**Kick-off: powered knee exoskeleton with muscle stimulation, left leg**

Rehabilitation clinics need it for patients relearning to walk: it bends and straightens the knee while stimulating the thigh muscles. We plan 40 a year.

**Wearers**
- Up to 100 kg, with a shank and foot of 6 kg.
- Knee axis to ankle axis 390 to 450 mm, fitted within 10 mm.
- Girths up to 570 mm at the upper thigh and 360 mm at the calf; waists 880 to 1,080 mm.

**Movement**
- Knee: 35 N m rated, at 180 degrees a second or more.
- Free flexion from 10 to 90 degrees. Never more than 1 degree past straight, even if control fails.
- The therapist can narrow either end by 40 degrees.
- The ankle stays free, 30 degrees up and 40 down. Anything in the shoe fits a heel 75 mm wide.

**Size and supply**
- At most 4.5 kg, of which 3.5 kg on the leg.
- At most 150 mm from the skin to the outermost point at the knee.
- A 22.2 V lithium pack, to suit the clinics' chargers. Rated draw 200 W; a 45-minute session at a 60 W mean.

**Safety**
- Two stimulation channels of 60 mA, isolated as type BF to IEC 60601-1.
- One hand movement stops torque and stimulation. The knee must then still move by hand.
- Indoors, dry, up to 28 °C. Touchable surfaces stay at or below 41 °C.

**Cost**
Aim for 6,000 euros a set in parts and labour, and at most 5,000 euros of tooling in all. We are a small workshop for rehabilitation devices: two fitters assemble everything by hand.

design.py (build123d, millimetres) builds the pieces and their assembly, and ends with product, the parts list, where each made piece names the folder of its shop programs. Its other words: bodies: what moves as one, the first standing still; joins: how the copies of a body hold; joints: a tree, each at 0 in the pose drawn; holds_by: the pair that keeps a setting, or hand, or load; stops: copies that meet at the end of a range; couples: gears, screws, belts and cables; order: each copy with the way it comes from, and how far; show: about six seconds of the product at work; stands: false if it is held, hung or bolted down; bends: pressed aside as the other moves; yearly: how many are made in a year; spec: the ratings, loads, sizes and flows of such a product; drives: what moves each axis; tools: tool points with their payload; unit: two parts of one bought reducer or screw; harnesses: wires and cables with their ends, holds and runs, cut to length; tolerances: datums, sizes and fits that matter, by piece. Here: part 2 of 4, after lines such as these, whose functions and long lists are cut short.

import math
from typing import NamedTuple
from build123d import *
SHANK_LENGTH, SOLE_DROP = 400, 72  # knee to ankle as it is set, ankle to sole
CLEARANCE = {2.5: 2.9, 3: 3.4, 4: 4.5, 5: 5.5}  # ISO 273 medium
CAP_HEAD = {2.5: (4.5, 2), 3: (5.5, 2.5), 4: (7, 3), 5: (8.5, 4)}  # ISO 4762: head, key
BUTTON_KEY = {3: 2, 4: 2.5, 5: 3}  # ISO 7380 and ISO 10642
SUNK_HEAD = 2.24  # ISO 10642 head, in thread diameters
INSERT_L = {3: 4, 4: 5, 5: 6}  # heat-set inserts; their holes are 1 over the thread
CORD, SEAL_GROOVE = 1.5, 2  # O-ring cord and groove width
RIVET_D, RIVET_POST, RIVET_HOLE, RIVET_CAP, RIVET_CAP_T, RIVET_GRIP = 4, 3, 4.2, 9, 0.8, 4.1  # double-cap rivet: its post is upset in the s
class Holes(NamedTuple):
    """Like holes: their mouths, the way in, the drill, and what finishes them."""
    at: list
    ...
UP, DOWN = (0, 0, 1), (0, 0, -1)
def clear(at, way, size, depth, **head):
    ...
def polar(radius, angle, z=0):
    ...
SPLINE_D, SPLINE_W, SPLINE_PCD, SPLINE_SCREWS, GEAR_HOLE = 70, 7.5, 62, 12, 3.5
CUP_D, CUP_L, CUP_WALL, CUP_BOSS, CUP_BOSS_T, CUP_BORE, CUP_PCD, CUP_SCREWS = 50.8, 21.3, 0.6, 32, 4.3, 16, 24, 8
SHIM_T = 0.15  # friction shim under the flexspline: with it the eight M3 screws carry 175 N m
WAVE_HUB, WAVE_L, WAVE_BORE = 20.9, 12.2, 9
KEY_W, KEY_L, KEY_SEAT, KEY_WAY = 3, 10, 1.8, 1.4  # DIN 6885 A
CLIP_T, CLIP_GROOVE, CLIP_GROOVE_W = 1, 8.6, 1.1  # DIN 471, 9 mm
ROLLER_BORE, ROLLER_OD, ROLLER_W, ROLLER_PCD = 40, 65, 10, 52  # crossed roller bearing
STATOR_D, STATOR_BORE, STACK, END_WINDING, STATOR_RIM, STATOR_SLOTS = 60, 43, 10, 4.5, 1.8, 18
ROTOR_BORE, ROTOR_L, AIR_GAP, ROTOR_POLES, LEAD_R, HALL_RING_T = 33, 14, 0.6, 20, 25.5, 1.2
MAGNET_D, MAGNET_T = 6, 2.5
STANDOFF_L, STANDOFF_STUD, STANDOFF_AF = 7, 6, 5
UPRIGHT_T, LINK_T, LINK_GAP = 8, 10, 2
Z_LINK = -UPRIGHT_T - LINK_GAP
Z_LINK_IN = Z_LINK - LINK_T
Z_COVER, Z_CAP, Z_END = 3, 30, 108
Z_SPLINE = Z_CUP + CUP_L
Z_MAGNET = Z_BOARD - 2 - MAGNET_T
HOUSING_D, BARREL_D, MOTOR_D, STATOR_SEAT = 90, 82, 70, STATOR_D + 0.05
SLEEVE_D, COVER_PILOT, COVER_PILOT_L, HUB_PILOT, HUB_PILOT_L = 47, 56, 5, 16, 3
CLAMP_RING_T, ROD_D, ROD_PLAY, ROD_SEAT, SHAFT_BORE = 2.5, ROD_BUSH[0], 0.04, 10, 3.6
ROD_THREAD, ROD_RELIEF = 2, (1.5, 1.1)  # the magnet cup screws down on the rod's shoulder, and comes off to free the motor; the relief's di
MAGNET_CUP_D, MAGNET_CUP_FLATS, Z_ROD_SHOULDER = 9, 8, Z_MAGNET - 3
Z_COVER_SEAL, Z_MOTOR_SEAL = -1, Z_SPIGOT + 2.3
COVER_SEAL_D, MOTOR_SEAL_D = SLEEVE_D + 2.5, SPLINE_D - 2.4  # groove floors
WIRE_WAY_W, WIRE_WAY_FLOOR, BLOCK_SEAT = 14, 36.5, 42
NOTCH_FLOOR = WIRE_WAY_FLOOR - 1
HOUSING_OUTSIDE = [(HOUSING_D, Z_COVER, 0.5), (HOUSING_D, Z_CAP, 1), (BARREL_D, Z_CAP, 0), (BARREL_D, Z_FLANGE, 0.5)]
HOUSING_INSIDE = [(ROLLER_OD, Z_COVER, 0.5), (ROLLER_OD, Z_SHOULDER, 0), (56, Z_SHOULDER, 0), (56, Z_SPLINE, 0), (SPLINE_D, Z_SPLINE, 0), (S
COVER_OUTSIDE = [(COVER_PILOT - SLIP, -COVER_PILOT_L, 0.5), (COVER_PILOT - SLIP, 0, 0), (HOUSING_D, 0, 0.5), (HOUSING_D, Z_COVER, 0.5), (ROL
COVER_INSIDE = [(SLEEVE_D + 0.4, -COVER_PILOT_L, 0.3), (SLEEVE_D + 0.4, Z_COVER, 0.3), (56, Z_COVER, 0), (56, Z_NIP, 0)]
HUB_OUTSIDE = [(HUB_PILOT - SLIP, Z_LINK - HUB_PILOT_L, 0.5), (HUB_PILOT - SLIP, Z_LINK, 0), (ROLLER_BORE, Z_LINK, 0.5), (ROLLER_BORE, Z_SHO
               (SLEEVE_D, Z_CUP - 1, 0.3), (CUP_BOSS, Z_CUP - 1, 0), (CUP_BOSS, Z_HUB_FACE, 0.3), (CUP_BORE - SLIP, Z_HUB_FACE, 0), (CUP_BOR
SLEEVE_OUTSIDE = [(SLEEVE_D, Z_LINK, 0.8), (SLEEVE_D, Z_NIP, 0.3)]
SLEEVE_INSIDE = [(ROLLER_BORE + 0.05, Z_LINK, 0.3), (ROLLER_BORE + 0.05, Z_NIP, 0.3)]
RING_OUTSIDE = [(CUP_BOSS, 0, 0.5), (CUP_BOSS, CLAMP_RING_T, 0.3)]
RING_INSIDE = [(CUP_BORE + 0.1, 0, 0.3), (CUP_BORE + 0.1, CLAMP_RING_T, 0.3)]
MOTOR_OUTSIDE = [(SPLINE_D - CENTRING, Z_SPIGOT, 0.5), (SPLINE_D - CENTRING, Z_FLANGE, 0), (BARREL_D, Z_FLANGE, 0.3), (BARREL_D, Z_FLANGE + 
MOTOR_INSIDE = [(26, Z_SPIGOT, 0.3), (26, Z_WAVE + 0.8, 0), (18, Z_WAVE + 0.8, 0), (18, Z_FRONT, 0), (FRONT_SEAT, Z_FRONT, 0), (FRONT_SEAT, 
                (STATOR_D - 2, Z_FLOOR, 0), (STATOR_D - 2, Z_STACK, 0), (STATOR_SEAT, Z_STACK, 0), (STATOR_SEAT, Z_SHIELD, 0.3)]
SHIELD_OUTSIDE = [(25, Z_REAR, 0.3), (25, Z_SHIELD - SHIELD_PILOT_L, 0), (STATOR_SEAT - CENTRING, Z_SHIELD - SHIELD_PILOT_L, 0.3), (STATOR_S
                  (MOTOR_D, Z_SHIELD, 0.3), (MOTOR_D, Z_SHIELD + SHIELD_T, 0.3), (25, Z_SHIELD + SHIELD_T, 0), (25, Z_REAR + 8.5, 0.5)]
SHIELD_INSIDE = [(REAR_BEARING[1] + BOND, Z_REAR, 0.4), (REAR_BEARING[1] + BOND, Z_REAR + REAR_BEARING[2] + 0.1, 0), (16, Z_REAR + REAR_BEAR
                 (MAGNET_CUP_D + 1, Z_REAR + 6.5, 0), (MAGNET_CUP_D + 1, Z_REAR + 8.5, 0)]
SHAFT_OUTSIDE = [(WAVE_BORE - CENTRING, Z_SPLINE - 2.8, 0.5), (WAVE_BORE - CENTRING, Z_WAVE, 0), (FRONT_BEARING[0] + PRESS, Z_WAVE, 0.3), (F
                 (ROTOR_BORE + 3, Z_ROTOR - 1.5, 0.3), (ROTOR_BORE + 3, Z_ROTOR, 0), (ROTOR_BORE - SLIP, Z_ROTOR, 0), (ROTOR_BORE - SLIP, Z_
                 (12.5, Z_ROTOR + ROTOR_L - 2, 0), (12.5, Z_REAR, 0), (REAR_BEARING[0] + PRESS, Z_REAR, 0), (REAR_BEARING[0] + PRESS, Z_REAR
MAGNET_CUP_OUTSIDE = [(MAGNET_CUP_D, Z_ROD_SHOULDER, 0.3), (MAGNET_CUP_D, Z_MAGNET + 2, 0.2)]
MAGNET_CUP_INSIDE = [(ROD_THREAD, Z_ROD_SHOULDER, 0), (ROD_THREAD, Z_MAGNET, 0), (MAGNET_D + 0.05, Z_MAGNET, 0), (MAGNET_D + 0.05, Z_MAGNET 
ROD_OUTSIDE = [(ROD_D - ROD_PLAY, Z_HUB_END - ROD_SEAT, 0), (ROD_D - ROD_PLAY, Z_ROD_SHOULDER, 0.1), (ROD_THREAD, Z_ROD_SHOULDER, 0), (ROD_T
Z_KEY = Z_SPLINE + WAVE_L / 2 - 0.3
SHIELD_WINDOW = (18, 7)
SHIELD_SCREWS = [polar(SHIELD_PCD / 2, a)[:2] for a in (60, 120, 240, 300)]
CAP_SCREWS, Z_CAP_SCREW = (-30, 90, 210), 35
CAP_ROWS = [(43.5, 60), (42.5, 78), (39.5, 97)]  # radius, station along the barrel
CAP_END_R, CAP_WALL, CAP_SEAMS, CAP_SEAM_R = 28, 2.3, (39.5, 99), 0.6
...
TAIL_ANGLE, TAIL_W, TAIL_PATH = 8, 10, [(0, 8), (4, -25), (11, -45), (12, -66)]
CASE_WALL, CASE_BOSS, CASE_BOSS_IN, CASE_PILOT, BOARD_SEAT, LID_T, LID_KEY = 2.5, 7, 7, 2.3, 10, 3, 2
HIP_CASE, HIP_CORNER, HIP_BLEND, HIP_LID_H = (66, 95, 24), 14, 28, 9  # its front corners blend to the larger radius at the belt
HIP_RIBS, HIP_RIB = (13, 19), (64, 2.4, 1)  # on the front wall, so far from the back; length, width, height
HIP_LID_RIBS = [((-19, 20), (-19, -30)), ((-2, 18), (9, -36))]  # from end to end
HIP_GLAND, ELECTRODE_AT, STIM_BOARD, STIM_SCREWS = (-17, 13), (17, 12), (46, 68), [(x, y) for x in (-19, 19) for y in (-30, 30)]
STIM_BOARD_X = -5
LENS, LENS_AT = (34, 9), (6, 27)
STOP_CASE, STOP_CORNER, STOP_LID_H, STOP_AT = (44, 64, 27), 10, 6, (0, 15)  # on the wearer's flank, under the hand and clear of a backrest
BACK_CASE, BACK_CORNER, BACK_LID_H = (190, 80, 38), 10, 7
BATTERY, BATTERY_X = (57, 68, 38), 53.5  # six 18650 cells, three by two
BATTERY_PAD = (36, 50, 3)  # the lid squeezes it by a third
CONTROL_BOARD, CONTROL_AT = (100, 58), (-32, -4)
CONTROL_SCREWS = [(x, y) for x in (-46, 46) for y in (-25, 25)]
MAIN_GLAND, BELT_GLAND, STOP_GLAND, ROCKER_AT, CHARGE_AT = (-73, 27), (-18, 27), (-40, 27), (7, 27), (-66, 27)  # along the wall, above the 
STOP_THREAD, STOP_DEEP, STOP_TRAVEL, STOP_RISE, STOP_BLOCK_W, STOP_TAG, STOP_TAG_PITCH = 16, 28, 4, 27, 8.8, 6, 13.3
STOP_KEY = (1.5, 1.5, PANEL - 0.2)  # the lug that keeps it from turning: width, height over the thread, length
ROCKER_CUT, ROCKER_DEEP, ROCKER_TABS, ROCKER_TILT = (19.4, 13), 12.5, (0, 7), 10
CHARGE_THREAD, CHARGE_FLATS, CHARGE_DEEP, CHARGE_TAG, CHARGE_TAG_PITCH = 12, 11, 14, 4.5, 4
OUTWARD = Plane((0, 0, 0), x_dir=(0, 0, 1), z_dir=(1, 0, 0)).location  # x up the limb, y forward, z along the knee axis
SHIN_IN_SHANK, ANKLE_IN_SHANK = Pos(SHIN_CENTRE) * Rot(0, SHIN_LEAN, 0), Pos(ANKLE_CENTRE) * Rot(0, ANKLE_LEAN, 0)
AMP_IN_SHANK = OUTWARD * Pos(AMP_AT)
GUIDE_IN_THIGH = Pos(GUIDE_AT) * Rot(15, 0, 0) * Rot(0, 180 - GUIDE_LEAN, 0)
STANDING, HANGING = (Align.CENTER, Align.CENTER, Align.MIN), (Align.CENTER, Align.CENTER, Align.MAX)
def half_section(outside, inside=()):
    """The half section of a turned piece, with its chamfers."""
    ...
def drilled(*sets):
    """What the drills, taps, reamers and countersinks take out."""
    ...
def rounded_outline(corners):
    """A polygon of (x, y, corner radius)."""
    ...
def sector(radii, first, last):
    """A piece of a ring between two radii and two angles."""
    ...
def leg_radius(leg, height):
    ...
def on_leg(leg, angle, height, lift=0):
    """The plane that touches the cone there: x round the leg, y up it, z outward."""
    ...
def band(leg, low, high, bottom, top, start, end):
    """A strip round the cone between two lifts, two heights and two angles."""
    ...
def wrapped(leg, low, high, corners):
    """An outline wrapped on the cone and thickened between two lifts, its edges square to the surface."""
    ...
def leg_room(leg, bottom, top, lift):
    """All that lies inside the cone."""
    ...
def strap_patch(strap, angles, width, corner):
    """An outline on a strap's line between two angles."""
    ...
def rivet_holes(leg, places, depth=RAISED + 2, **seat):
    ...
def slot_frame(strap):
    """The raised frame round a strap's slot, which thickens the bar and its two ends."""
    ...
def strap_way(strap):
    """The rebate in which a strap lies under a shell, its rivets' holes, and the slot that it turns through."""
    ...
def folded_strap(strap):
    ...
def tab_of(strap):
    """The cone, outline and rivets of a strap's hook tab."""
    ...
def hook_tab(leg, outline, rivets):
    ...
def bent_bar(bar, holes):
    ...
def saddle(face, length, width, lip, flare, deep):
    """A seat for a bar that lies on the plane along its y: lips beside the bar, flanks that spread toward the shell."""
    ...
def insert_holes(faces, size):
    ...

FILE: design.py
def output_link_outline():
    slot_y, guard_y = (BEAM_W + BEAM_SLOT) / 2, -BEAM_W / 2 - BEAM_SLOT - GUARD_W / 2
    with BuildSketch() as outline:
        Circle(LINK_R)
        with Locations((-BEAM_END / 2, guard_y)):
            SlotOverall(BEAM_END, GUARD_W)
        with Locations(*[(-BEAM_ROOT - LINK_R / 2, side * slot_y) for side in (-1, 1)]):  # they free the measuring beam
            SlotOverall(LINK_R, BEAM_SLOT, mode=Mode.SUBTRACT)
        arm = [(-BEAM_ROOT - 7, BEAM_W / 2, 0), (-BEAM_END, BEAM_W / 2, 4), (-BEAM_END - 5, BAR_W / 2, 4), (-LINK_END, BAR_W / 2, 4)]
        add(rounded_outline(arm + [(x, -y, r) for x, y, r in arm[::-1]]))
        for side, radius in ((1, 1.5), (-1, 4)):
            fillet([v for v in outline.vertices() if abs(math.hypot(v.X, v.Y) - LINK_R) < 0.01 and side * v.Y > slot_y], radius)
    return outline.sketch


GROOVE_ENDS = sorted(seat + side * SHOE_SPAN for seat, side in SHOE_SEATS)


def stop_groove():
    """At its widest setting each shoe lies against an end, so a lost screw can't widen the range."""
    with BuildSketch(Plane.XY.offset(Z_LINK)) as groove:
        add(sector(GROOVE, *GROOVE_ENDS))
        fillet(groove.vertices(), CUTTER_R + 0.3)
    return groove.sketch


def make_output_link():
    with BuildPart() as link:
        with BuildSketch(Plane.XY.offset(Z_LINK_IN)):
            add(output_link_outline())
            Circle(HUB_PILOT / 2, mode=Mode.SUBTRACT)
        extrude(amount=LINK_T)
        chamfer(link.edges().filter_by(Plane.XY), EDGE_BREAK)
        extrude(stop_groove(), GROOVE_DEEP, dir=DOWN, mode=Mode.SUBTRACT)
        add(drilled(*LINK_HOLES, *SETTING_HOLES, GAUGE_HOLE, LAP_DOWEL_SEATS), mode=Mode.SUBTRACT)
    return link.part


def shoe_outline():
    with BuildSketch() as outline:
        add(sector(SHOE, -HORN_SPAN, SHOE_SPAN))
        fillet(outline.vertices().sort_by(Axis.Y)[-2:], CUTTER_R + 0.5)
        add(sector((GROOVE[0], HORN_R), -HORN_SPAN - 1, 0), mode=Mode.SUBTRACT)
        fillet(outline.vertices().sort_by_distance((HORN_R, 0, 0))[0], HORN_ROOT_R)
    return outline.sketch


def make_stop_shoe():
    with BuildPart() as shoe:
        extrude(shoe_outline(), SHOE_T / 2, both=True)
        add(drilled(SHOE_TAPS), mode=Mode.SUBTRACT)
    return shoe.part


def buffer_outline():
    with BuildSketch() as outline:
        add(sector(BUFFER, -HORN_SPAN - BUFFER_STROKE, 0))
        fillet(outline.vertices().group_by(Axis.Y)[-1], 1.5)
    return outline.sketch


def make_stop_buffer():
    with BuildPart() as buffer:
        extrude(buffer_outline(), SHOE_T / 2, both=True)
    return buffer.part


GAUGE_SEATS = [Plane((-along, -BEAM_W / 2, Z_GAUGE), x_dir=UP, z_dir=(0, -1, 0)).location for along in GAUGE_STATIONS]


def make_link_pad():
    with BuildPart() as pad:
        with BuildSketch():
            RectangleRounded(*LINK_PAD, 6)
        extrude(amount=THIN_LINER_T)
    return pad.part


def make_shank_upright():
    return bent_bar(SHANK_UPRIGHT, SHANK_HOLES)


def make_outer_stay():
    return bent_bar(OUTER_STAY, OUTER_STAY_HOLES)


def make_inner_stay():
    return bent_bar(INNER_STAY, INNER_STAY_HOLES)


# ---- Actuator
def make_gear_housing():
    with BuildPart() as housing:
        revolve(half_section(HOUSING_OUTSIDE, HOUSING_INSIDE), Axis.Z)
        for floor, width in ((BLOCK_SEAT, HOUSING_D), (WIRE_WAY_FLOOR, WIRE_WAY_W)):  # the junction block's seat, and the wires' way under the cap
            with Locations((floor, 0, 0)):
                Box(HOUSING_D, width, Z_END, align=(Align.MIN, Align.CENTER, Align.MIN), mode=Mode.SUBTRACT)
        add(drilled(ARM_TAPS, COVER_TAPS, SPLINE_TAPS, MOTOR_TAPS, BLOCK_TAPS, *CAP_TAPS, GREASE_PORT), mode=Mode.SUBTRACT)
    return housing.part


def make_bearing_cover():
    with BuildPart() as cover:
        revolve(half_section(COVER_OUTSIDE, COVER_INSIDE), Axis.Z)
        with Locations((0, 0, Z_COVER_SEAL)):
            Cylinder(COVER_SEAL_D / 2, SEAL_GROOVE, mode=Mode.SUBTRACT)
        add(drilled(*COVER_HOLES), mode=Mode.SUBTRACT)
    return cover.part


def make_output_hub():
    with BuildPart() as hub:
        revolve(half_section(HUB_OUTSIDE), Axis.Z)
        add(drilled(*HUB_LINK_HOLES, *HUB_GEAR_HOLES), mode=Mode.SUBTRACT)
    return hub.part


def make_seal_sleeve():
    with BuildPart() as sleeve:
        revolve(half_section(SLEEVE_OUTSIDE, SLEEVE_INSIDE), Axis.Z)
    return sleeve.part


def make_clamp_ring():
    with BuildPart() as ring:
        revolve(half_section(RING_OUTSIDE, RING_INSIDE), Axis.Z)
        add(drilled(RING_HOLES), mode=Mode.SUBTRACT)
    return ring.part


def make_motor_housing():
    with BuildPart() as housing:
        revolve(half_section(MOTOR_OUTSIDE, MOTOR_INSIDE), Axis.Z)
        with BuildSketch(Plane.XY.offset(Z_MOTOR_SEAL - SEAL_GROOVE / 2)):
            Circle(BARREL_D / 2)
            Circle(MOTOR_SEAL_D / 2, mode=Mode.SUBTRACT)
        extrude(amount=SEAL_GROOVE, mode=Mode.SUBTRACT)
        with Locations((NOTCH_FLOOR, 0, 0)):
            Box(BARREL_D, WIRE_WAY_W, Z_END, align=(Align.MIN, Align.CENTER, Align.MIN), mode=Mode.SUBTRACT)
        add(drilled(MOTOR_HOLES, SHIELD_TAPS), mode=Mode.SUBTRACT)
    return housing.part


def shield_windows():
    """Ways out for the phase leads and the Hall leads."""
    with BuildSketch() as windows:
        with PolarLocations(LEAD_R, 2):
            SlotOverall(*SHIELD_WINDOW, rotation=90)
    return windows.sketch


def make_end_shield():
    with BuildPart() as shield:
        revolve(half_section(SHIELD_OUTSIDE, SHIELD_INSIDE), Axis.Z)
        extrude(shield_windows(), Z_END, mode=Mode.SUBTRACT)
        add(drilled(SHIELD_HOLES), mode=Mode.SUBTRACT)
    return shield.part


def keyway_outline():
    with BuildSketch(Plane((WAVE_BORE / 2 - KEY_SEAT, 0, Z_KEY), x_dir=UP, z_dir=(1, 0, 0))) as keyway:  # DIN 6885
        SlotOverall(KEY_L, KEY_W)
    return keyway.sketch


def make_rotor_shaft():
    with BuildPart() as shaft:
        revolve(half_section(SHAFT_OUTSIDE), Axis.Z)
        Cylinder(SHAFT_BORE / 2, Z_END, align=STANDING, mode=Mode.SUBTRACT)
        with BuildSketch(Plane.XY.offset(Z_SPLINE)):  # circlip groove, DIN 471
            Circle(WAVE_BORE)
            Circle(CLIP_GROOVE / 2, mode=Mode.SUBTRACT)
        extrude(amount=-CLIP_GROOVE_W, mode=Mode.SUBTRACT)
        extrude(keyway_outline(), KEY_W, mode=Mode.SUBTRACT)
        add(drilled(SHAFT_HOLES, ROD_BUSH_SEAT), mode=Mode.SUBTRACT)
    return shaft.part


def make_sensor_rod():
    with BuildPart() as rod:
        revolve(half_section(ROD_OUTSIDE), Axis.Z)
        with BuildSketch(Plane.XY.offset(Z_ROD_SHOULDER)):
            Circle(ROD_D)
            Circle(ROD_RELIEF[0] / 2, mode=Mode.SUBTRACT)
        extrude(amount=ROD_RELIEF[1], mode=Mode.SUBTRACT)
    return rod.part


def make_magnet_cup():
    with BuildPart() as cup:
        revolve(half_section(MAGNET_CUP_OUTSIDE, MAGNET_CUP_INSIDE), Axis.Z)
        with BuildSketch(Plane.XY.offset(Z_MAGNET - 0.5)):  # spanner flats
            Circle(MAGNET_CUP_D)
            Rectangle(MAGNET_CUP_FLATS, MAGNET_CUP_D + 1, mode=Mode.SUBTRACT)
        extrude(amount=MAGNET_T, mode=Mode.SUBTRACT)
    return cup.part


def cap_section(inset):
    rows = [(r - inset, z) for r, z in CAP_ROWS]
    with BuildSketch(Plane.XZ) as section:
        with BuildLine():
            Polyline((CAP_END_R, Z_END - inset), (0, Z_END - inset), (0, Z_CAP), (rows[0][0], Z_CAP), rows[0])
            barrel = Spline(rows, tangents=[(0, 1), (-0.22, 1)])
            Spline(rows[-1], (CAP_END_R, Z_END - inset), tangents=[barrel % 1, (-1, 0)], tangent_scalars=[1.15, 1.15])
        make_face()
    return section.sketch


def make_motor_cap():
    with BuildPart() as cap:
        revolve(cap_section(0), Axis.Z)
        revolve(cap_section(CAP_WALL), Axis.Z, mode=Mode.SUBTRACT)
        chamfer(cap.edges().group_by(Axis.Z)[0], 0.5)
        for z in CAP_SEAMS:
            skin = max(point.Y for point, _ in cap.part.find_intersection_points(Axis((0, 0, z), (0, 1, 0))))
            with Locations((0, 0, z)):
                Torus(skin, CAP_SEAM_R, mode=Mode.SUBTRACT)
        add(drilled(*[clear([polar(CAP_ROWS[0][0], a, Z_CAP_SCREW)], polar(-1, a), 3, CAP_WALL, counterbore=(6.5, 0.4)) for a in CAP_SCREWS]), mode=Mode.SUBTRACT)
    return cap.part


def panel_hole(wall, thread, thickness, flats=None):
    """The hole for a fitting that a nut holds in a wall."""
    with BuildPart() as hole:
        with BuildSketch(wall):
            Circle(thread / 2 + PANEL_PLAY)
            if flats:
                Rectangle(2 * thread, flats + PANEL_PLAY, mode=Mode.INTERSECT)
        extrude(amount=-thickness)
    return hole.part


MAIN_WALL = Plane((BLOCK_TOP, 0, Z_MAIN_SOCKET), x_dir=DOWN, z_dir=(1, 0, 0))
LEAD_WALL = Plane((LEAD_SOCKET_R, -BLOCK_W / 2, Z_LEAD_SOCKET), x_dir=UP, z_dir=(0, -1, 0))

def make_junction_block():
    seat = Plane((BLOCK_SEAT, 0, (Z_COVER + Z_CAP) / 2), x_dir=(0, 1, 0), z_dir=(1, 0, 0))
    length, height = Z_CAP - Z_COVER - 0.4, BLOCK_TOP - BLOCK_SEAT
    with BuildPart() as block:
        with BuildSketch(seat):
            RectangleRounded(BLOCK_W, length, 2.5)
        extrude(amount=height)
        fillet(block.edges().group_by(Axis.X)[-1], 1.5)
        with BuildSketch(seat):
            RectangleRounded(BLOCK_W - 2 * BLOCK_ROOF, length - 2 * BLOCK_WALL, 1)
            with Locations(*[(y, z - seat.origin.Z + 3) for _, y, z in BLOCK_TAPS.at]):  # screw columns
                RectangleRounded(7, 13, 3, mode=Mode.SUBTRACT)
        extrude(amount=height - BLOCK_ROOF, mode=Mode.SUBTRACT)
        with BuildSketch(seat.offset(BLOCK_SCREW_SEAT - BLOCK_SEAT)):  # open seats for the screw heads
            with Locations(*[(y + math.copysign(3, y), z - seat.origin.Z) for _, y, z in BLOCK_TAPS.at]):
                SlotOverall(12.5, 6.5)
        extrude(amount=height, mode=Mode.SUBTRACT)
        add(drilled(clear(BLOCK_TAPS.at, (1, 0, 0), 3, height)), mode=Mode.SUBTRACT)
        add([panel_hole(MAIN_WALL, MAIN_THREAD[0], BLOCK_ROOF, MAIN_FLATS), panel_hole(LEAD_WALL, LEAD_THREAD[0], BLOCK_ROOF, LEAD_FLATS)], mode=Mode.SUBTRACT)
    return block.part


def amplifier_outline(inset=0):
    length, width, _ = AMP_COVER
    with BuildSketch() as outline:
        with Locations((-length / 2, 0)):
            RectangleRounded(length - 2 * inset, width - 2 * inset, 4 - inset)
    return outline.sketch


def make_amplifier_cover():
    height, exits = AMP_COVER[2], (-AMP_EXIT_Y, AMP_EXIT_Y)
    with BuildPart() as cover:
        extrude(amplifier_outline(), height)
        fillet(cover.edges().group_by(Axis.Z)[-1], 2)
        extrude(amplifier_outline(AMP_WALL), height - AMP_WALL, mode=Mode.SUBTRACT)
        with Locations(*[(-along, 0, AMP_SPACER + AMP_BOARD[2]) for along in AMP_SCREWS]):  # posts that clamp the board
            Cylinder(3.2, height - AMP_SPACER - AMP_BOARD[2] - 1, align=STANDING)
        with Locations(*[(0, y, 0) for y in exits]):  # the leads snap through these slots into their holes
            Box(2 * AMP_WALL + 1, SENSOR_LEAD_D - 0.4, AMP_EXIT_H, align=STANDING, mode=Mode.SUBTRACT)
        add(drilled(clear([(-along, 0, height) for along in AMP_SCREWS], DOWN, 3, height, sink=3 * SUNK_HEAD + 0.2),
                    Holes([(0, y, AMP_EXIT_H) for y in exits], (-1, 0, 0), SENSOR_LEAD_D, AMP_WALL + 1)), mode=Mode.SUBTRACT)
    return cover.part


# ---- Thigh cuff
def thigh_seat(height):
    return Plane((-UPRIGHT_T - THIGH_CENTRE, 0, height), x_dir=(0, 1, 0), z_dir=(1, 0, 0))


def clip_place(angle, height, cable):
    return on_leg(THIGH_LEG, angle, height, SHELL_T + 2.5 + cable / 2)


def cable_clip(place, cable):
    """A clip that a cable snaps into, along the leg."""
    with BuildPart() as clip:
        with BuildSketch(Plane(place.origin, x_dir=place.z_dir, z_dir=place.y_dir).offset(-CABLE_CLIP_L / 2)):
            Circle(cable / 2 + 1.6)
            Rectangle(cable / 2 + 4.5, cable, align=(Align.MAX, Align.CENTER))
            Circle(cable / 2, mode=Mode.SUBTRACT)
            Rectangle(cable, cable - 1.2, align=(Align.MIN, Align.CENTER), mode=Mode.SUBTRACT)
        extrude(amount=CABLE_CLIP_L)
    return clip.part


CABLE_CLIP, LEAD_CLIPS = clip_place(*CABLE_CLIP_AT, MAIN_CABLE_D), [clip_place(*place, ELECTRODE_LEAD_D) for place in LEAD_CLIPS_AT]


def make_thigh_shell():
    with BuildPart() as shell:
        add(saddle(thigh_seat((SADDLE_FROM + SADDLE_TO) / 2), SADDLE_TO - SADDLE_FROM, BAR_W, LIP_H, 10, 34))
        for low, high in zip(SADDLE_SCREWS, SADDLE_SCREWS[1:]):  # pockets between the inserts
            with BuildSketch(thigh_seat((low + high) / 2)):
                RectangleRounded(BAR_W - 6, high - low - 14, 4)
            extrude(amount=-BAR_W, mode=Mode.SUBTRACT)
        add(leg_room(THIGH_LEG, 0, THIGH_TOP, SHELL_T / 2), mode=Mode.SUBTRACT)
        add(wrapped(THIGH_LEG, 0, SHELL_T, THIGH_SHELL))
        add([cable_clip(place, ELECTRODE_LEAD_D) for place in LEAD_CLIPS])
        for strap in (UPPER_THIGH_STRAP, LOWER_THIGH_STRAP):
            add(slot_frame(strap))
            add(strap_way(strap), mode=Mode.SUBTRACT)
        add(drilled(*insert_holes(map(thigh_seat, SADDLE_SCREWS), 5)), mode=Mode.SUBTRACT)
    return shell.part


def make_inner_thigh_shell():
    with BuildPart() as shell:
        add(wrapped(THIGH_LEG, 0, SHELL_T, INNER_SHELL))
        add(wrapped(Leg(leg_radius(THIGH_LEG, FLARE_FROM) - FLARE_FROM * math.tan(math.radians(FLARE_ANGLE)) - 1, FLARE_ANGLE), 0, 3, FLARE))
        for strap in (UPPER_THIGH_STRAP, LOWER_THIGH_STRAP):
            add(strap_way(strap), mode=Mode.SUBTRACT)
        add(cable_clip(CABLE_CLIP, MAIN_CABLE_D))
    return shell.part


def make_upper_thigh_liner():
    with BuildPart() as liner:
        add(wrapped(THIGH_LEG, -LINER_T, 0, UPPER_LINER))
        with Locations(on_leg(THIGH_LEG, *LINER_STUD_AT)):
            Hole(LINER_STUD_POST / 2, LINER_T + 1)
    return liner.part


def make_lower_thigh_liner():
    with BuildPart() as liner:
        add(wrapped(THIGH_LEG, -LINER_T, 0, LOWER_LINER))
    return liner.part


def make_upper_thigh_strap():
    return folded_strap(UPPER_THIGH_STRAP)


def make_lower_thigh_strap():
    return folded_strap(LOWER_THIGH_STRAP)


def make_upper_thigh_tab():
    return hook_tab(*tab_of(UPPER_THIGH_STRAP))


def make_lower_thigh_tab():
    return hook_tab(*tab_of(LOWER_THIGH_STRAP))


def make_lead_guide():
    with BuildPart() as guide:
        revolve(half_section([(GUIDE_D, 0, 0.6), (GUIDE_D, GUIDE_L - 10, 0), (GUIDE_D - 3, GUIDE_L, 0)], [(SENSOR_LEAD_D + 0.3, 0, 0.5), (SENSOR_LEAD_D + 0.3, GUIDE_L, 0.3)]), Axis.Z)
    return guide.part


def make_guide_arm():  # it holds the sensor lead's loop away from the knee and the link
    eye = Plane(OUTWARD.inverse() * GUIDE_IN_THIGH)
    root = Vector(GUIDE_FOOT_AT, GUIDE_FOOT[1] / 2 - 3, -UPRIGHT_T - GUIDE_FOOT[2] / 2)
    span = eye.offset(3.5).origin - root
    across = Plane(root, x_dir=span.cross(Vector(1, 0, 0)), z_dir=span)
    with BuildPart() as arm:
        with BuildSketch(Plane.XY.offset(-UPRIGHT_T)):
            with Locations((GUIDE_FOOT_AT, 0)):
                RectangleRounded(*GUIDE_FOOT[:2], 2)
        extrude(amount=-GUIDE_FOOT[2])
        for reach, section in ((0, (8.5, 11)), (span.length, (6, 4))):
            with BuildSketch(across.offset(reach)):
                RectangleRounded(*section, 1.5)
        loft()
        with BuildSketch(eye):
            Circle(GUIDE_D / 2 + 2)
        extrude(amount=7)
        with BuildSketch(eye.offset(-5)):
            Circle(GUIDE_D / 2 + 0.15)
        extrude(amount=GUIDE_L, mode=Mode.SUBTRACT)
        add(drilled(GUIDE_HOLES), mode=Mode.SUBTRACT)
    return arm.part


# ---- Shin and ankle cuffs
def shank_seat(cuff, drop):
    """The shank upright's inner face, seen from a cuff."""
    return Plane(cuff.inverse() * shank_face(drop, -1).location)


def stay_seat(drop):
    return Plane(ANKLE_IN_SHANK.inverse() * Plane((STAY_X, 0, -drop), x_dir=(0, -1, 0), z_dir=(-1, 0, 0)).location)


def shin_wall(low, high, outline):
    """A layer of the shin plate between two lifts, its outer face swelling toward the saddle."""
    with BuildPart() as wall:
        add(band(SHIN_LEG, low - 1, high, -45, 45, -140, 85))
        add(SHIN_NECK * band(SHIN_LEG, low - 2 * SHIN_SWELL, high - SHIN_SWELL, -42, 42, SHIN_SWELL_AT - 70, SHIN_SWELL_AT + 70))
        add(wrapped(SHIN_LEG, low, high + SHIN_SWELL + 1, outline), mode=Mode.INTERSECT)
    return wall.part


def make_shin_plate():
    stud, shelf = on_leg(SHIN_LEG, *STUD_AT, -0.5), Plane(SHIN_IN_SHANK.inverse() * AMP_IN_SHANK)
    with BuildPart() as plate:
        add(saddle(shank_seat(SHIN_IN_SHANK, sum(SHIN_SCREWS) / 2), SHIN_SCREWS[1] - SHIN_SCREWS[0] + 16, BAR_W, LIP_H, 3, 14))
        extrude(shelf * amplifier_outline(), -AMP_SHELF_T)
        with BuildSketch(shelf):  # the shelf's foot
            with Locations((-AMP_COVER[0], AMP_COVER[1] / 2)):
                RectangleRounded(29, 21, 4, align=(Align.MIN, Align.MAX))
        extrude(amount=-AMP_COVER[1])
        add(leg_room(SHIN_LEG, -60, 24, SHELL_T / 2), mode=Mode.SUBTRACT)
        add(shin_wall(0, SHELL_T, SHIN_PLATE))
        add(shin_wall(SHELL_T - 1, RAISED, SHIN_PANEL))
        with Locations(SHIN_NECK * on_leg(SHIN_LEG, *SHIN_BOSS_AT, SHELL_T - SHIN_SWELL - 1).location):
            Cone(4.5, 2.5, 2.2, align=STANDING)
        add(drilled(*insert_holes([shank_seat(SHIN_IN_SHANK, drop) for drop in SHIN_SCREWS], 5),
                    *insert_holes([Plane(shelf.location * Pos(-along, 0)) for along in AMP_SCREWS], 3),
                    clear([tuple(stud.origin)], tuple(stud.z_dir), 4, RAISED + 1, sink=4 * SUNK_HEAD + 1)), mode=Mode.SUBTRACT)
        add(rivet_holes(SHIN_LEG, SHIN_RIVETS, counterbore=(RIVET_CAP + 1, 1)), mode=Mode.SUBTRACT)
    return plate.part


def make_shin_liner():
    with BuildPart() as liner:
        add(wrapped(SHIN_LEG, -LINER_T, 0, SHIN_LINER))
    return liner.part


def make_shin_strap():
    with BuildPart() as strap:
        add(wrapped(SHIN_LEG, RAISED, RAISED + WEBBING_T, SHIN_STRAP))
        with Locations(on_leg(SHIN_LEG, *STUD_AT, RAISED)):
            Hole(STUD_NECK / 2 + 0.25, SHELL_T)
    return strap.part


def make_shin_tab():
    return hook_tab(SHIN_LEG, SHIN_TAB, SHIN_RIVETS)


def make_strap_stud():
    with BuildPart() as stud:
        revolve(half_section(STUD_OUTSIDE), Axis.Z)
        Hole(4 / 2)  # M4
    return stud.part


def ankle_shell(seat, outline, ribs, slots):
    """A shell under a bar's seat, with the slots for the FRONT or the REAR straps and the anchors of the others."""
    with BuildPart() as shell:
        add(seat)
        add(leg_room(ANKLE_LEG, -120, 120, SHELL_T / 2), mode=Mode.SUBTRACT)
        add(wrapped(ANKLE_LEG, 0, SHELL_T, outline))
        add([wrapped(ANKLE_LEG, SHELL_T - 1, RAISED, rib) for rib in ribs])
        for strap in ANKLE_STRAPS:
            add(slots * slot_frame(strap))
            add([side * cut for side in (FRONT, REAR) for cut in strap_way(strap)], mode=Mode.SUBTRACT)
    return shell.part


def make_ankle_cuff():
    seat = saddle(shank_seat(ANKLE_IN_SHANK, (OUTER_STAY_TOP + CUFF_SADDLE_END) / 2), CUFF_SADDLE_END - OUTER_STAY_TOP, BAR_W, LIP_H, 2, 14)
    with BuildPart() as cuff:
        add(ankle_shell(seat, ANKLE_CUFF, OUTER_ANKLE_RIBS, REAR))
        add(drilled(*insert_holes([shank_seat(ANKLE_IN_SHANK, drop) for drop in CUFF_SCREWS], 5)), mode=Mode.SUBTRACT)
    return cuff.part


def make_inner_ankle_shell():
    keeper = stay_seat((KEEPER_FROM + KEEPER_TO) / 2)
    with BuildPart() as seat:
        add(saddle(stay_seat((KEEPER_FROM + STAY_SCREWS[1]) / 2 + 8), STAY_SCREWS[1] - KEEPER_FROM + 6, STAY_W, STAY_T - 0.5, 2, 12))
        with BuildSketch(keeper.offset(STAY_T + BAR_PLAY + KEEPER_WALL)):  # the keeper that the stay slides through
            RectangleRounded(STAY_W + 12, KEEPER_TO - KEEPER_FROM, 4)
        extrude(amount=-16)
        fillet(seat.faces().filter_by(keeper).sort_by(Axis.X)[0].edges(), 2)
        with Locations(keeper):
            Box(STAY_W + 2 * BAR_PLAY, KEEPER_TO - KEEPER_FROM + 2, STAY_T + BAR_PLAY, align=STANDING, mode=Mode.SUBTRACT)
    with BuildPart() as shell:
        add(ankle_shell(seat.part, INNER_ANKLE_SHELL, INNER_ANKLE_RIBS, FRONT))
        add(drilled(*insert_holes(map(stay_seat, STAY_SCREWS), 4)), mode=Mode.SUBTRACT)
    return shell.part


def make_outer_ankle_pad():
    with BuildPart() as pad:
        add(wrapped(ANKLE_LEG, -THIN_LINER_T, 0, OUTER_ANKLE_PAD))
    return pad.part


def make_inner_ankle_pad():
    with BuildPart() as pad:
        add(wrapped(ANKLE_LEG, -THIN_LINER_T, 0, INNER_ANKLE_PAD))
    return pad.part


def make_upper_ankle_strap():
    return folded_strap(UPPER_ANKLE_STRAP)


def make_lower_ankle_strap():
    return folded_strap(LOWER_ANKLE_STRAP)


def make_upper_ankle_tab():
    return hook_tab(*tab_of(UPPER_ANKLE_STRAP))


def make_lower_ankle_tab():
    return hook_tab(*tab_of(LOWER_ANKLE_STRAP))


STRAP_TIP = strap_patch(UPPER_ANKLE_STRAP, (UPPER_ANKLE_STRAP.spare, UPPER_ANKLE_STRAP.spare + TIP_SPAN), UPPER_ANKLE_STRAP.width, 3)


def make_strap_tip():
    with BuildPart() as tip:
        add(wrapped(ANKLE_LEG, DOUBLED - TIP_T, DOUBLED, STRAP_TIP))
    return tip.part


def make_stirrup():
    low, rim, (wide, narrow) = -SOLE_DROP - SOLE_T, 3 - SOLE_DROP, FLARE_DROPS
    outside = [(SOLE_W / 2, low, 9), (SOLE_W / 2 + 3, -narrow, 20), (STIRRUP_W / 2, -wide, 12), (STIRRUP_W / 2, EAR_R + 1, 0)]
    inside = [(SOLE_W / 2 - SOLE_T, -SOLE_DROP, 9 - SOLE_T), (SOLE_W / 2 + 3 - SOLE_T, 1 - narrow, 22), (ANKLE_CLEAR / 2, -wide - 2, 10), (ANKLE_CLEAR / 2, EAR_R + 1, 0)]
    with BuildPart() as stirrup:
        with BuildSketch(Plane.XZ):  # front view: thin and narrow in the shoe, flared round the ankle bones
            for half, mode in ((outside, Mode.ADD), (inside, Mode.SUBTRACT)):
                add(rounded_outline(half + [(-x, z, r) for x, z, r in half[::-1]]), mode=mode)
        extrude(amount=TOE + 1, both=True)
        with BuildSketch(Plane.YZ):  # side view: ears that sweep down to the sole plate
            add(rounded_outline([(-TOE - 1, low - 1, 0), (HEEL + 1, low - 1, 0), (HEEL + 1, rim, 0), (EAR_R + 5, rim, 14), (EAR_R, 0, 0), (-EAR_R, 0, 0), (-EAR_R - 5, rim, 20), (-TOE - 1, rim, 0)]))
            Circle(EAR_R)
        extrude(amount=STIRRUP_W, both=True, mode=Mode.INTERSECT)
        with BuildSketch(Plane.XY.offset(rim + 3)):  # plan: the plate is rounded to the shoe's heel
            Rectangle(2 * STIRRUP_W, 4 * TOE)
            half = SOLE_W / 2 + 3
            add(rounded_outline([(-half, -TOE, 18), (half, -TOE, 18), (half, HEEL, 22), (-half, HEEL, 22)]), mode=Mode.SUBTRACT)
        extrude(amount=-SOLE_DROP, mode=Mode.SUBTRACT)
        Cylinder(BUSH_OD / 2 + 0.1, 2 * STIRRUP_W, rotation=(0, 90, 0), mode=Mode.SUBTRACT)
        Cylinder(PIVOT_HEAD / 2 + 0.5, STIRRUP_W - 2 * (BUSH_L - BUSH_FLANGE_T), rotation=(0, 90, 0), mode=Mode.SUBTRACT)  # the pivots' heads lie sunk
    return stirrup.part


def make_ankle_pivot():
    with BuildPart() as pivot:
        revolve(half_section(PIVOT_OUTSIDE), Axis.Z)
        with Locations((0, 0, PIVOT_OUTSIDE[-1][1])):  # screwdriver slot
            Box(PIVOT_SLOT[0], 2 * PIVOT_HEAD, PIVOT_SLOT[1], align=HANGING, mode=Mode.SUBTRACT)
        Hole(4 / 2)  # M4
    return pivot.part


def make_pivot_pad():
    with BuildPart() as pad:
        Cylinder(EAR_R - 1, THIN_LINER_T, align=STANDING)
    return pad.part


# ---- Belt
def make_belt():
    with BuildPart() as belt:
        with BuildLine() as path:
            FilletPolyline([corner[:2] for corner in BELT_PATH], radius=[corner[2] for corner in BELT_PATH[1:-1]])
        with BuildSketch(Plane(BELT_PATH[0][:2], x_dir=(0, 1, 0), z_dir=(1, 0, 0))):
            Rectangle(WEBBING_T, BELT_W)
        sweep(path=path.wire())
    return belt.part


PAD_LEG = Leg(WAIST[1][2] + WEBBING_T / 2, 0)
HIP_PAD = [(PAD_SPAN[0], -PAD_H / 2, 12), (PAD_SPAN[1], -PAD_H / 2, 30), (PAD_SPAN[1], PAD_H / 2, 30), (PAD_SPAN[0], PAD_H / 2, 12)]


def make_hip_pad():
    with BuildPart() as pad:
        add(wrapped(PAD_LEG, 0, PAD_T, HIP_PAD))
    return pad.part


PAD_WELT = [(WELT_SPAN[0], -WELT_H / 2, 3), (WELT_SPAN[1], -WELT_H / 2, 3), (WELT_SPAN[1], WELT_H / 2, 3), (WELT_SPAN[0], WELT_H / 2, 3)]


def make_pad_welt():
    with BuildPart() as welt:
        add(wrapped(PAD_LEG, PAD_T, PAD_T + WEBBING_T, PAD_WELT))
    return welt.part


def make_belt_tail():
    with BuildPart() as tail:
        with BuildSketch():
            left, right = [[(x + side * TAIL_W / 2, y, 40 if 0 < k < len(TAIL_PATH) - 1 else 3) for k, (x, y) in enumerate(TAIL_PATH)] for side in (-1, 1)]
            add(rounded_outline(left + right[::-1]))
        extrude(amount=WEBBING_T)
    return tail.part


def lid_screws(size, corner):
    inset = CASE_BOSS_IN + (corner - 10) / 2
    return [(i * (size[0] / 2 - inset), j * (size[1] / 2 - inset)) for i in (-1, 1) for j in (-1, 1)]


def case_wall(size, side, at):
    """A plane on a case's "top", "bottom", "left" or "right" wall, its normal outward."""
    x, y = {"top": (0, 1), "bottom": (0, -1), "left": (-1, 0), "right": (1, 0)}[side]
    return Plane((x * size[0] / 2 or at[0], y * size[1] / 2 or at[0], at[1]), x_dir=(abs(y), abs(x), 0), z_dir=(x, y, 0))


def lid_key(size):
    """Where a rib on a tub's upper wall enters a notch in the lid's tongue, so that the lid goes on one way only."""
    return size[0] / 5, size[1] / 2 - CASE_WALL


def case_body(size, corner, blend, inset=0):
    """A case's outside, or the room so far inside it. At the back, the corners of its left wall have the radius blend."""
    x, y = size[0] / 2 - inset, size[1] / 2 - inset
    with BuildPart() as body:
        for z in (inset, size[2]):
            left, right = blend + (corner - blend) * z / size[2] - inset, corner - inset
            with BuildSketch(Plane.XY.offset(z)):
                add(rounded_outline([(-x, -y, left), (x, -y, right), (x, y, right), (-x, y, left)]))
        loft(ruled=True)
    return body.part


def case_tub(size, corner, board_screws, glands, loops, blend=0):
    """A tub with screw columns, board posts, gland holes, and belt loops on its back."""
    height, webbing = size[2], BELT_FACE + WEBBING_T / 2
    with BuildPart() as room:
        add(case_body(size, corner, blend or corner, CASE_WALL))
        with BuildSketch():
            with Locations(*[(x + math.copysign(CASE_BOSS, x), y + math.copysign(CASE_BOSS, y)) for x, y in lid_screws(size, corner)]):
                RectangleRounded(3 * CASE_BOSS, 3 * CASE_BOSS, CASE_BOSS / 2)
        extrude(amount=height, mode=Mode.SUBTRACT)
    with BuildPart() as tub:
        add(case_body(size, corner, blend or corner))
        fillet(tub.edges().group_by(Axis.Z)[0], 3)
        add(room.part, mode=Mode.SUBTRACT)
        with Locations((*lid_key(size), height)):
            Box(LID_KEY, 2 * LID_KEY, LID_KEY + 1, align=HANGING)
        add([panel_hole(wall, GLAND_THREAD[0], CASE_WALL) for wall in glands], mode=Mode.SUBTRACT)
        for x, y in board_screws:
            with Locations((x, y, 1)):
                Cylinder(CASE_BOSS / 2, BOARD_SEAT - 1, align=STANDING)
        with BuildSketch(*[Plane.YZ.offset(x) for x in loops]):
            with Locations((0, 1)):
                RectangleRounded(BELT_W + 9, webbing + 3.2, 1, align=(Align.CENTER, Align.MAX))
            Rectangle(BELT_W + 1, webbing - LOOP_GRIP, align=(Align.CENTER, Align.MAX), mode=Mode.SUBTRACT)
        extrude(amount=6, both=True)
        add(drilled(Holes([(x, y, height) for x, y in lid_screws(size, corner)], DOWN, CASE_PILOT, 12),
                    Holes([(x, y, BOARD_SEAT) for x, y in board_screws], DOWN, CASE_PILOT, BOARD_SEAT - 1.6)), mode=Mode.SUBTRACT)
    return tub.part


def case_lid(size, corner, height):
    """A cushion-shaped lid with sunk screws, and tongues that locate it in the tub."""
    length, width, _ = size
    with BuildPart() as room:
        with BuildSketch():
            RectangleRounded(length - 2 * CASE_WALL - 3, width - 2 * CASE_WALL - 3, corner - CASE_WALL)
        extrude(amount=height - CASE_WALL)
        fillet(room.edges().group_by(Axis.Z)[-1], height - 5)
        with Locations(*[(x + math.copysign(2, x), y + math.copysign(2, y)) for x, y in lid_screws(size, corner)]):
            Cylinder(CASE_BOSS, height, align=STANDING, mode=Mode.SUBTRACT)
    with BuildPart() as lid:
        with BuildSketch():
            RectangleRounded(length, width, corner)
        extrude(amount=height)
        fillet(lid.edges().group_by(Axis.Z)[-1], height - 1)
        add(room.part, mode=Mode.SUBTRACT)
        with GridLocations(0, width - 2 * CASE_WALL - 1.7, 1, 2):
            Box(length / 2, 1.2, 1.5, align=HANGING)
        with GridLocations(length - 2 * CASE_WALL - 1.7, 0, 2, 1):
            Box(1.2, width / 5, 1.5, align=HANGING)
        with Locations(lid_key(size)):
            Box(LID_KEY + 3, 2 * LID_KEY, LID_KEY, align=HANGING, mode=Mode.SUBTRACT)
        with Locations(*[(x, y, height) for x, y in lid_screws(size, corner)]):
            CounterBoreHole(CLEARANCE[3] / 2, 3.1, height - LID_T)
    return lid.part


HIP_GLANDS, STOP_GLANDS = [case_wall(HIP_CASE, "right", HIP_GLAND)], [case_wall(STOP_CASE, "bottom", STOP_AT)]
BACK_GLANDS = [case_wall(BACK_CASE, "top", MAIN_GLAND), case_wall(BACK_CASE, "left", BELT_GLAND), case_wall(BACK_CASE, "bottom", STOP_GLAND)]
ELECTRODE_WALL, STOP_WALL = case_wall(HIP_CASE, "right", ELECTRODE_AT), case_wall(STOP_CASE, "top", STOP_AT)
ROCKER_WALL, CHARGE_WALL = case_wall(BACK_CASE, "top", ROCKER_AT), case_wall(BACK_CASE, "bottom", CHARGE_AT)
STIM_POSTS = [(STIM_BOARD_X + x, y) for x, y in STIM_SCREWS]
CONTROL_POSTS = [(CONTROL_AT[0] + x, CONTROL_AT[1] + y) for x, y in CONTROL_SCREWS]


def make_hip_case():
    with BuildPart() as case:
        add(case_tub(HIP_CASE, HIP_CORNER, STIM_POSTS, HIP_GLANDS, (-20, 20), HIP_BLEND))
        with BuildSketch(*[case_wall(HIP_CASE, "left", (0, z)) for z in HIP_RIBS]):
            SlotOverall(*HIP_RIB[:2])
        extrude(amount=HIP_RIB[2], taper=20)
        add(panel_hole(ELECTRODE_WALL, ELECTRODE_THREAD[0], CASE_WALL, ELECTRODE_FLATS), mode=Mode.SUBTRACT)
    return case.part


def make_hip_lid():
    with BuildPart() as lid:
        add(case_lid(HIP_CASE, HIP_CORNER, HIP_LID_H))
        with BuildSketch():
            with Locations(LENS_AT):
                SlotOverall(LENS[0] - 2.6, LENS[1] - 2.6)
        extrude(amount=HIP_LID_H, mode=Mode.SUBTRACT)
        with BuildSketch(Plane.XY.offset(HIP_LID_H)):
            for start, end in HIP_LID_RIBS:
                SlotCenterPoint((Vector(start) + Vector(end)) / 2, end, HIP_RIB[1])
        extrude(amount=HIP_RIB[2], taper=20)
    return lid.part


def make_status_lens():
    with BuildPart() as lens:
        with BuildSketch():
            SlotOverall(*LENS)
        extrude(amount=2)
        fillet(lens.edges().group_by(Axis.Z)[-1], 1.2)
        with BuildSketch():
            SlotOverall(LENS[0] - 3, LENS[1] - 3)
        extrude(amount=-CASE_WALL)
    return lens.part


def make_stop_case():
    with BuildPart() as case:
        add(case_tub(STOP_CASE, STOP_CORNER, [], STOP_GLANDS, [0]))
        add(panel_hole(STOP_WALL, STOP_THREAD, CASE_WALL), mode=Mode.SUBTRACT)  # 16 mm panel hole with its key notch, IEC 60947-5-1
        with BuildSketch(STOP_WALL):
            Rectangle(STOP_KEY[0] + PANEL_PLAY, STOP_THREAD / 2 + STOP_KEY[1] + PANEL_PLAY, align=(Align.CENTER, Align.MIN))
        extrude(amount=-CASE_WALL, mode=Mode.SUBTRACT)
    return case.part


def make_stop_lid():
    return case_lid(STOP_CASE, STOP_CORNER, STOP_LID_H)

def make_back_case():
    with BuildPart() as case:
        add(case_tub(BACK_CASE, BACK_CORNER, CONTROL_POSTS, BACK_GLANDS, (-60, 60)))
        with Locations((BATTERY_X, 0, 1)):  # ribs round the battery
            with GridLocations(BATTERY[0] + 3, 0, 2, 1):
                Box(2, BATTERY[1] - 16, 18, align=STANDING)
            with GridLocations(BATTERY[0] / 2, BATTERY[1] + 5, 2, 2):
                Box(2, 4, 18, align=STANDING)
        add(panel_hole(CHARGE_WALL, CHARGE_THREAD, CASE_WALL, CHARGE_FLATS), mode=Mode.SUBTRACT)
        with BuildSketch(ROCKER_WALL):
            Rectangle(*ROCKER_CUT)
        extrude(amount=-CASE_WALL, mode=Mode.SUBTRACT)
    return case.part


def make_back_lid():
    return case_lid(BACK_CASE, BACK_CORNER, BACK_LID_H)


def make_battery_pad():
    with BuildPart() as pad:
        with BuildSketch():
            RectangleRounded(*BATTERY_PAD[:2], 4)
        extrude(amount=BATTERY_PAD[2])
    return pad.part


# ---- Boards, bare
def bare_board(length, width, thickness, screws):
    with BuildPart() as board:
        with BuildSketch():
            RectangleRounded(length, width, 3)
            with Locations(*screws):
                Circle(3.2 / 2, mode=Mode.SUBTRACT)
        extrude(amount=thickness)
    return board.part


def make_drive_board():
    with BuildPart() as board:
        with BuildSketch():
            Circle(DRIVE_BOARD_D / 2)
            Rectangle(DRIVE_BOARD_W, 2 * DRIVE_BOARD_D, mode=Mode.INTERSECT)  # the wires come up past the two flats
            with Locations(*SHIELD_SCREWS):
                Circle(2.7 / 2, mode=Mode.SUBTRACT)
        extrude(amount=BOARD_T)
    return board.part


def make_amplifier_board():
    return bare_board(*AMP_BOARD, [(AMP_BOARD_R - along, 0) for along in AMP_SCREWS])


def make_control_board():
    return bare_board(*CONTROL_BOARD, BOARD_T, CONTROL_SCREWS)


def make_stimulator_board():
    return bare_board(*STIM_BOARD, BOARD_T, STIM_SCREWS)


# ---- Bought parts
def sleeve(bore, outside, length, edge=0):
    with BuildPart() as ring:
        revolve(half_section([(outside, 0, edge), (outside, length, edge)], [(bore, 0, edge), (bore, length, edge)] if bore else ()), Axis.Z)
    return ring.part


def socket_screw(d, length, head, key):
    """A screw whose head is the given section, with a hexagon socket in its top."""
    with BuildPart() as screw:
        revolve(half_section([(d, -length, 0.12 * d), *head]), Axis.Z)
        with BuildSketch(Plane.XY.offset(head[-1][1])):
            RegularPolygon(key / 2, 6, major_radius=False)
        extrude(amount=-0.4 * d, mode=Mode.SUBTRACT)
    return screw.part


def make_cap_screw(d, length):
    head, key = CAP_HEAD[d]
    return socket_screw(d, length, [(d, 0, 0), (head, 0, 0), (head, d, 0.1 * d)], key)


def make_sunk_screw(d, length):
    return socket_screw(d, length, [(d, (1 - SUNK_HEAD) * d / 2, 0), (SUNK_HEAD * d, 0, 0)], BUTTON_KEY[d])


def make_button_screw(d, length):
    with BuildPart() as screw:
        with BuildSketch(Plane.XZ):
            with BuildLine():
                rim, crown = (0.95 * d, 0.08 * d), (0.4 * d, 0.55 * d)
                Polyline(crown, (0, crown[1]), (0, -length), (0.38 * d, -length), (d / 2, 0.12 * d - length), (d / 2, 0), (rim[0], 0), rim)
                RadiusArc(crown, rim, d)
            make_face()
        revolve(axis=Axis.Z)
        with BuildSketch(Plane.XY.offset(crown[1])):
            RegularPolygon(BUTTON_KEY[d] / 2, 6, major_radius=False)
        extrude(amount=-d / 3, mode=Mode.SUBTRACT)
    return screw.part


def make_tapping_screw(length):
    with BuildPart() as screw:
        revolve(half_section([(0.6, -length, 0), (2.9, 2.3 - length, 0), (2.9, 0, 0), (5.5, 0, 0), (5.5, 2.4, 0)]), Axis.Z)
        fillet(screw.edges().group_by(Axis.Z)[-1], 1)
        with BuildSketch(Plane.XY.offset(2.4)):
            Rectangle(3, 0.6)
            Rectangle(0.6, 3)
        extrude(amount=-1.3, mode=Mode.SUBTRACT)
    return screw.part


def make_dowel(d, length):
    lead = d / 5
    with BuildPart() as pin:
        revolve(half_section([(d - 2 * lead * math.tan(math.radians(15)), 0, 0), (d, lead, 0), (d, length, 0)]), Axis.Z)
        fillet(pin.edges().group_by(Axis.Z)[-1], 0.08 * d)
    return pin.part


def make_insert(d):
    with BuildPart() as insert:
        Cylinder((d + 1) / 2, INSERT_L[d], align=HANGING)
        Hole(d / 2)
    return insert.part


def make_o_ring(bore):
    with BuildPart() as ring:
        Torus((bore + CORD) / 2, CORD / 2)
    return ring.part


def make_ball_inner(bore, outside, width):
    return sleeve(bore, bore + 0.32 * (outside - bore), width, 0.3)


def make_ball_outer(bore, outside, width):
    return sleeve(bore + 0.38 * (outside - bore), outside, width, 0.3)


def make_roller_outer():
    track = [(ROLLER_PCD + 0.5, 0, 0), (ROLLER_PCD + 0.5, 2.3, 0), (ROLLER_PCD + 5.9, ROLLER_W / 2, 0), (ROLLER_PCD + 0.5, ROLLER_W - 2.3, 0), (ROLLER_PCD + 0.5, ROLLER_W, 0)]
    with BuildPart() as ring:
        revolve(half_section([(ROLLER_OD, 0, 0.5), (ROLLER_OD, ROLLER_W, 0.5)], track), Axis.Z)
    return ring.part


def make_roller_inner():
    rollers = [(ROLLER_PCD - 0.5, 0, 0), (ROLLER_PCD - 0.5, 2.1, 0), (ROLLER_PCD + 5.4, ROLLER_W / 2, 0), (ROLLER_PCD - 0.5, ROLLER_W - 2.1, 0), (ROLLER_PCD - 0.5, ROLLER_W, 0)]
    with BuildPart() as ring:
        revolve(half_section(rollers, [(ROLLER_BORE, 0, 0.5), (ROLLER_BORE, ROLLER_W, 0.5)]), Axis.Z)
    return ring.part


def make_circular_spline():
    with BuildPart() as ring:
        add(sleeve(CUP_D + 0.1, SPLINE_D, SPLINE_W, 0.7))
        with PolarLocations(SPLINE_PCD / 2, SPLINE_SCREWS):
            Hole(GEAR_HOLE / 2)
    return ring.part


def make_flexspline():
    teeth, bore, floor = CUP_D - 0.4, CUP_D - 0.4 - 3 * CUP_WALL, -CUP_L + CUP_WALL / 2
    outside = [(CUP_BOSS, -CUP_L, 0), (CUP_BOSS, floor, 0), (teeth - CUP_WALL, floor, 2.1), (teeth - CUP_WALL, -CUP_WALL, 0), (teeth, 0, 0), (teeth, SPLINE_W, 0)]
    inside = [(CUP_BORE, -CUP_L, 0.5), (CUP_BORE, CUP_BOSS_T - CUP_L, 0), (CUP_BOSS, CUP_BOSS_T - CUP_L, 0), (CUP_BOSS, floor + CUP_WALL, 0), (bore, floor + CUP_WALL, 1.8), (bore, SPLINE_W, 0)]
    with BuildPart() as cup:
        revolve(half_section(outside, inside), Axis.Z)
        with PolarLocations(CUP_PCD / 2, CUP_SCREWS):
            Hole(GEAR_HOLE / 2)
    return cup.part


def make_friction_shim():
    with BuildPart() as shim:
        add(sleeve(CUP_BORE + 0.1, CUP_BOSS - 0.6, SHIM_T))
        with PolarLocations(CUP_PCD / 2, CUP_SCREWS):
            Hole(GEAR_HOLE / 2)
    return shim.part


def make_wave_generator():
    with BuildPart() as plug:
        Cylinder(0.475 * CUP_D, SPLINE_W - 0.3, align=STANDING)
        with BuildSketch(Plane.XY.offset(SPLINE_W / 2)):  # the gap between the races of its thin bearing
            Circle(0.44 * CUP_D)
            Circle(0.38 * CUP_D, mode=Mode.SUBTRACT)
        extrude(amount=SPLINE_W, mode=Mode.SUBTRACT)
        with Locations((0, 0, SPLINE_W / 2)):
            with PolarLocations(0.41 * CUP_D, 23):
                Sphere(0.035 * CUP_D)
        Cylinder(WAVE_HUB / 2, WAVE_L, align=STANDING)
        Hole(WAVE_BORE / 2)
        chamfer(plug.edges().filter_by(GeomType.CIRCLE).filter_by(lambda e: abs(e.radius - WAVE_BORE / 2) < 0.01), 0.4)
        Box(WAVE_BORE / 2 + KEY_WAY, KEY_W, 2 * WAVE_L, align=(Align.MIN, Align.CENTER, Align.CENTER), mode=Mode.SUBTRACT)
    return plug.part


def make_stator():
    with BuildPart() as stack:
        add(sleeve(STATOR_BORE, STATOR_D, STACK, 0.3))
        with PolarLocations(STATOR_BORE / 2, STATOR_SLOTS):
            Box(2.4, 1.2, STACK, align=STANDING, mode=Mode.SUBTRACT)
    return stack.part


def make_windings():
    with BuildPart() as windings:
        coils = sleeve(STATOR_BORE + 2.6, STATOR_D - 2 * STATOR_RIM - 0.4, END_WINDING, 0.8)
        with Locations((0, 0, -END_WINDING), (0, 0, STACK)):
            add(coils)
        with Locations((0, 0, -END_WINDING), (0, 0, STACK + END_WINDING)):
            with PolarLocations(LEAD_R, STATOR_SLOTS, 10):
                Box(8, 0.9, 1.5 * END_WINDING, mode=Mode.SUBTRACT)
    return windings.part


def make_hall_ring():
    with BuildPart() as ring:  # the motor's own board: star point, Hall sensors and lead pads
        add(sleeve(STATOR_BORE + 0.8, 2 * LEAD_R + 4, HALL_RING_T))
        with PolarLocations(STATOR_BORE / 2 + 0.65, 3, -12, 36):
            Box(1, 2.8, END_WINDING - 0.2, align=HANGING)
    return ring.part


def make_rotor():
    with BuildPart() as rotor:
        add(sleeve(ROTOR_BORE, STATOR_BORE - 2 * AIR_GAP, ROTOR_L, 0.4))
        with PolarLocations(STATOR_BORE / 2 - AIR_GAP, ROTOR_POLES):
            Box(4.8, 0.5, ROTOR_L, align=STANDING, mode=Mode.SUBTRACT)
    return rotor.part


def make_key():
    with BuildPart() as key:
        with BuildSketch():
            SlotOverall(KEY_L, KEY_W)
        extrude(amount=KEY_W)
    return key.part


def make_circlip():
    with BuildPart() as ring:
        with BuildSketch():
            with Locations((0, 0.3)):
                Circle(CLIP_GROOVE / 2 + 1.4)
            with Locations((0, -CLIP_GROOVE / 2 - 0.7)):
                RectangleRounded(8, 4.4, 1)
            Circle(CLIP_GROOVE / 2, mode=Mode.SUBTRACT)
            Rectangle(2.2, CLIP_GROOVE, align=(Align.CENTER, Align.MAX), mode=Mode.SUBTRACT)
            with Locations((-2.6, -5.6), (2.6, -5.6)):
                Circle(0.6, mode=Mode.SUBTRACT)
        extrude(amount=CLIP_T)
    return ring.part


def make_standoff():
    with BuildPart() as standoff:
        with BuildSketch():
            RegularPolygon(STANDOFF_AF / 2, 6, major_radius=False)
        extrude(amount=STANDOFF_L)
        Cylinder(2.5 / 2, STANDOFF_STUD, align=HANGING)
        with Locations((0, 0, STANDOFF_L)):
            Hole(2.5 / 2, STANDOFF_STUD)
    return standoff.part


def make_bush():
    with BuildPart() as bush:
        Cylinder(BUSH_OD / 2, BUSH_L - BUSH_FLANGE_T, align=HANGING)
        Cylinder(BUSH_FLANGE / 2, BUSH_FLANGE_T, align=STANDING)
        Hole(BUSH_BORE / 2)
    return bush.part


def make_strain_gauge():
    with BuildPart() as foil:
        Box(*GAUGE, align=STANDING)
    return foil.part


def make_gauge_potting():  # soft enough to take none of the beam's load; it seals foils, solder joints and leads
    with BuildPart() as potting:
        with BuildSketch(Plane.XY.offset(Z_GAUGE)):
            with Locations((-BEAM_ROOT - LINK_R / 2, -(BEAM_W + BEAM_SLOT) / 2)):
                SlotOverall(LINK_R, BEAM_SLOT)
            Rectangle(2 * BEAM_END, 2 * LINK_R, mode=Mode.INTERSECT)
            add(output_link_outline(), mode=Mode.SUBTRACT)
        extrude(amount=LINK_T / 2, both=True)
        with Locations(GUARD_FACE):
            add(sleeve(SENSOR_LEAD_D, GAUGE_HOLE.d, GUARD_W))
        with Locations(*GAUGE_SEATS):
            add(make_strain_gauge(), mode=Mode.SUBTRACT)
    return potting.part


def make_liner_stud():
    with BuildPart() as stud:
        revolve(half_section([(7, -LINER_T - 0.8, 0.4), (7, -LINER_T, 0), (LINER_STUD_POST, -LINER_T, 0), (LINER_STUD_POST, 0, 0), (7, 0, 0), (7, 2, 1)]), Axis.Z)
    return stud.part


def make_strap_rivet():
    with BuildPart() as rivet:
        revolve(half_section([(RIVET_CAP, -RIVET_CAP_T, 0.5), (RIVET_CAP, 0, 0), (RIVET_D, 0, 0), (RIVET_D, RIVET_GRIP / 2, 0), (RIVET_POST, RIVET_GRIP / 2, 0), (RIVET_POST, RIVET_GRIP, 0.3)]), Axis.Z)
    return rivet.part


def make_rivet_cap():
    with BuildPart() as cap:
        revolve(half_section([(RIVET_D, RIVET_GRIP / 2, 0), (RIVET_D, RIVET_GRIP, 0), (RIVET_CAP, RIVET_GRIP, 0), (RIVET_CAP, RIVET_GRIP + RIVET_CAP_T, 0.5)]), Axis.Z)
        Cylinder(RIVET_POST / 2, RIVET_GRIP, align=STANDING, mode=Mode.SUBTRACT)
    return cap.part


def make_lead_clip():
    loop = SENSOR_LEAD_D / 2 + LEAD_CLIP_T
    with BuildPart() as clip:
        with BuildSketch(Plane.YZ):
            with Locations((LEAD_CLIP_REACH, 0)):
                Rectangle(LEAD_CLIP_REACH + LEAD_CLIP_W / 2, 2 * LEAD_CLIP_T, align=(Align.MAX, Align.MIN))
            with Locations((LEAD_CLIP_REACH, loop)):
                Circle(loop)
                Circle(SENSOR_LEAD_D / 2, mode=Mode.SUBTRACT)
        extrude(amount=LEAD_CLIP_W / 2, both=True)
        Hole(3.2 / 2)
    return clip.part


def make_panel_socket(thread, flats, length):
    with BuildPart() as socket:
        Cylinder(thread / 2, length, align=HANGING)
        Box(2 * thread, flats, length, align=HANGING, mode=Mode.INTERSECT)
        Cylinder(thread / 2 + 1.5, SOCKET_FLANGE, align=STANDING)
        with Locations((0, 0, SOCKET_FLANGE)):
            Hole(thread / 2 - 1.3, length - 1)
    return socket.part
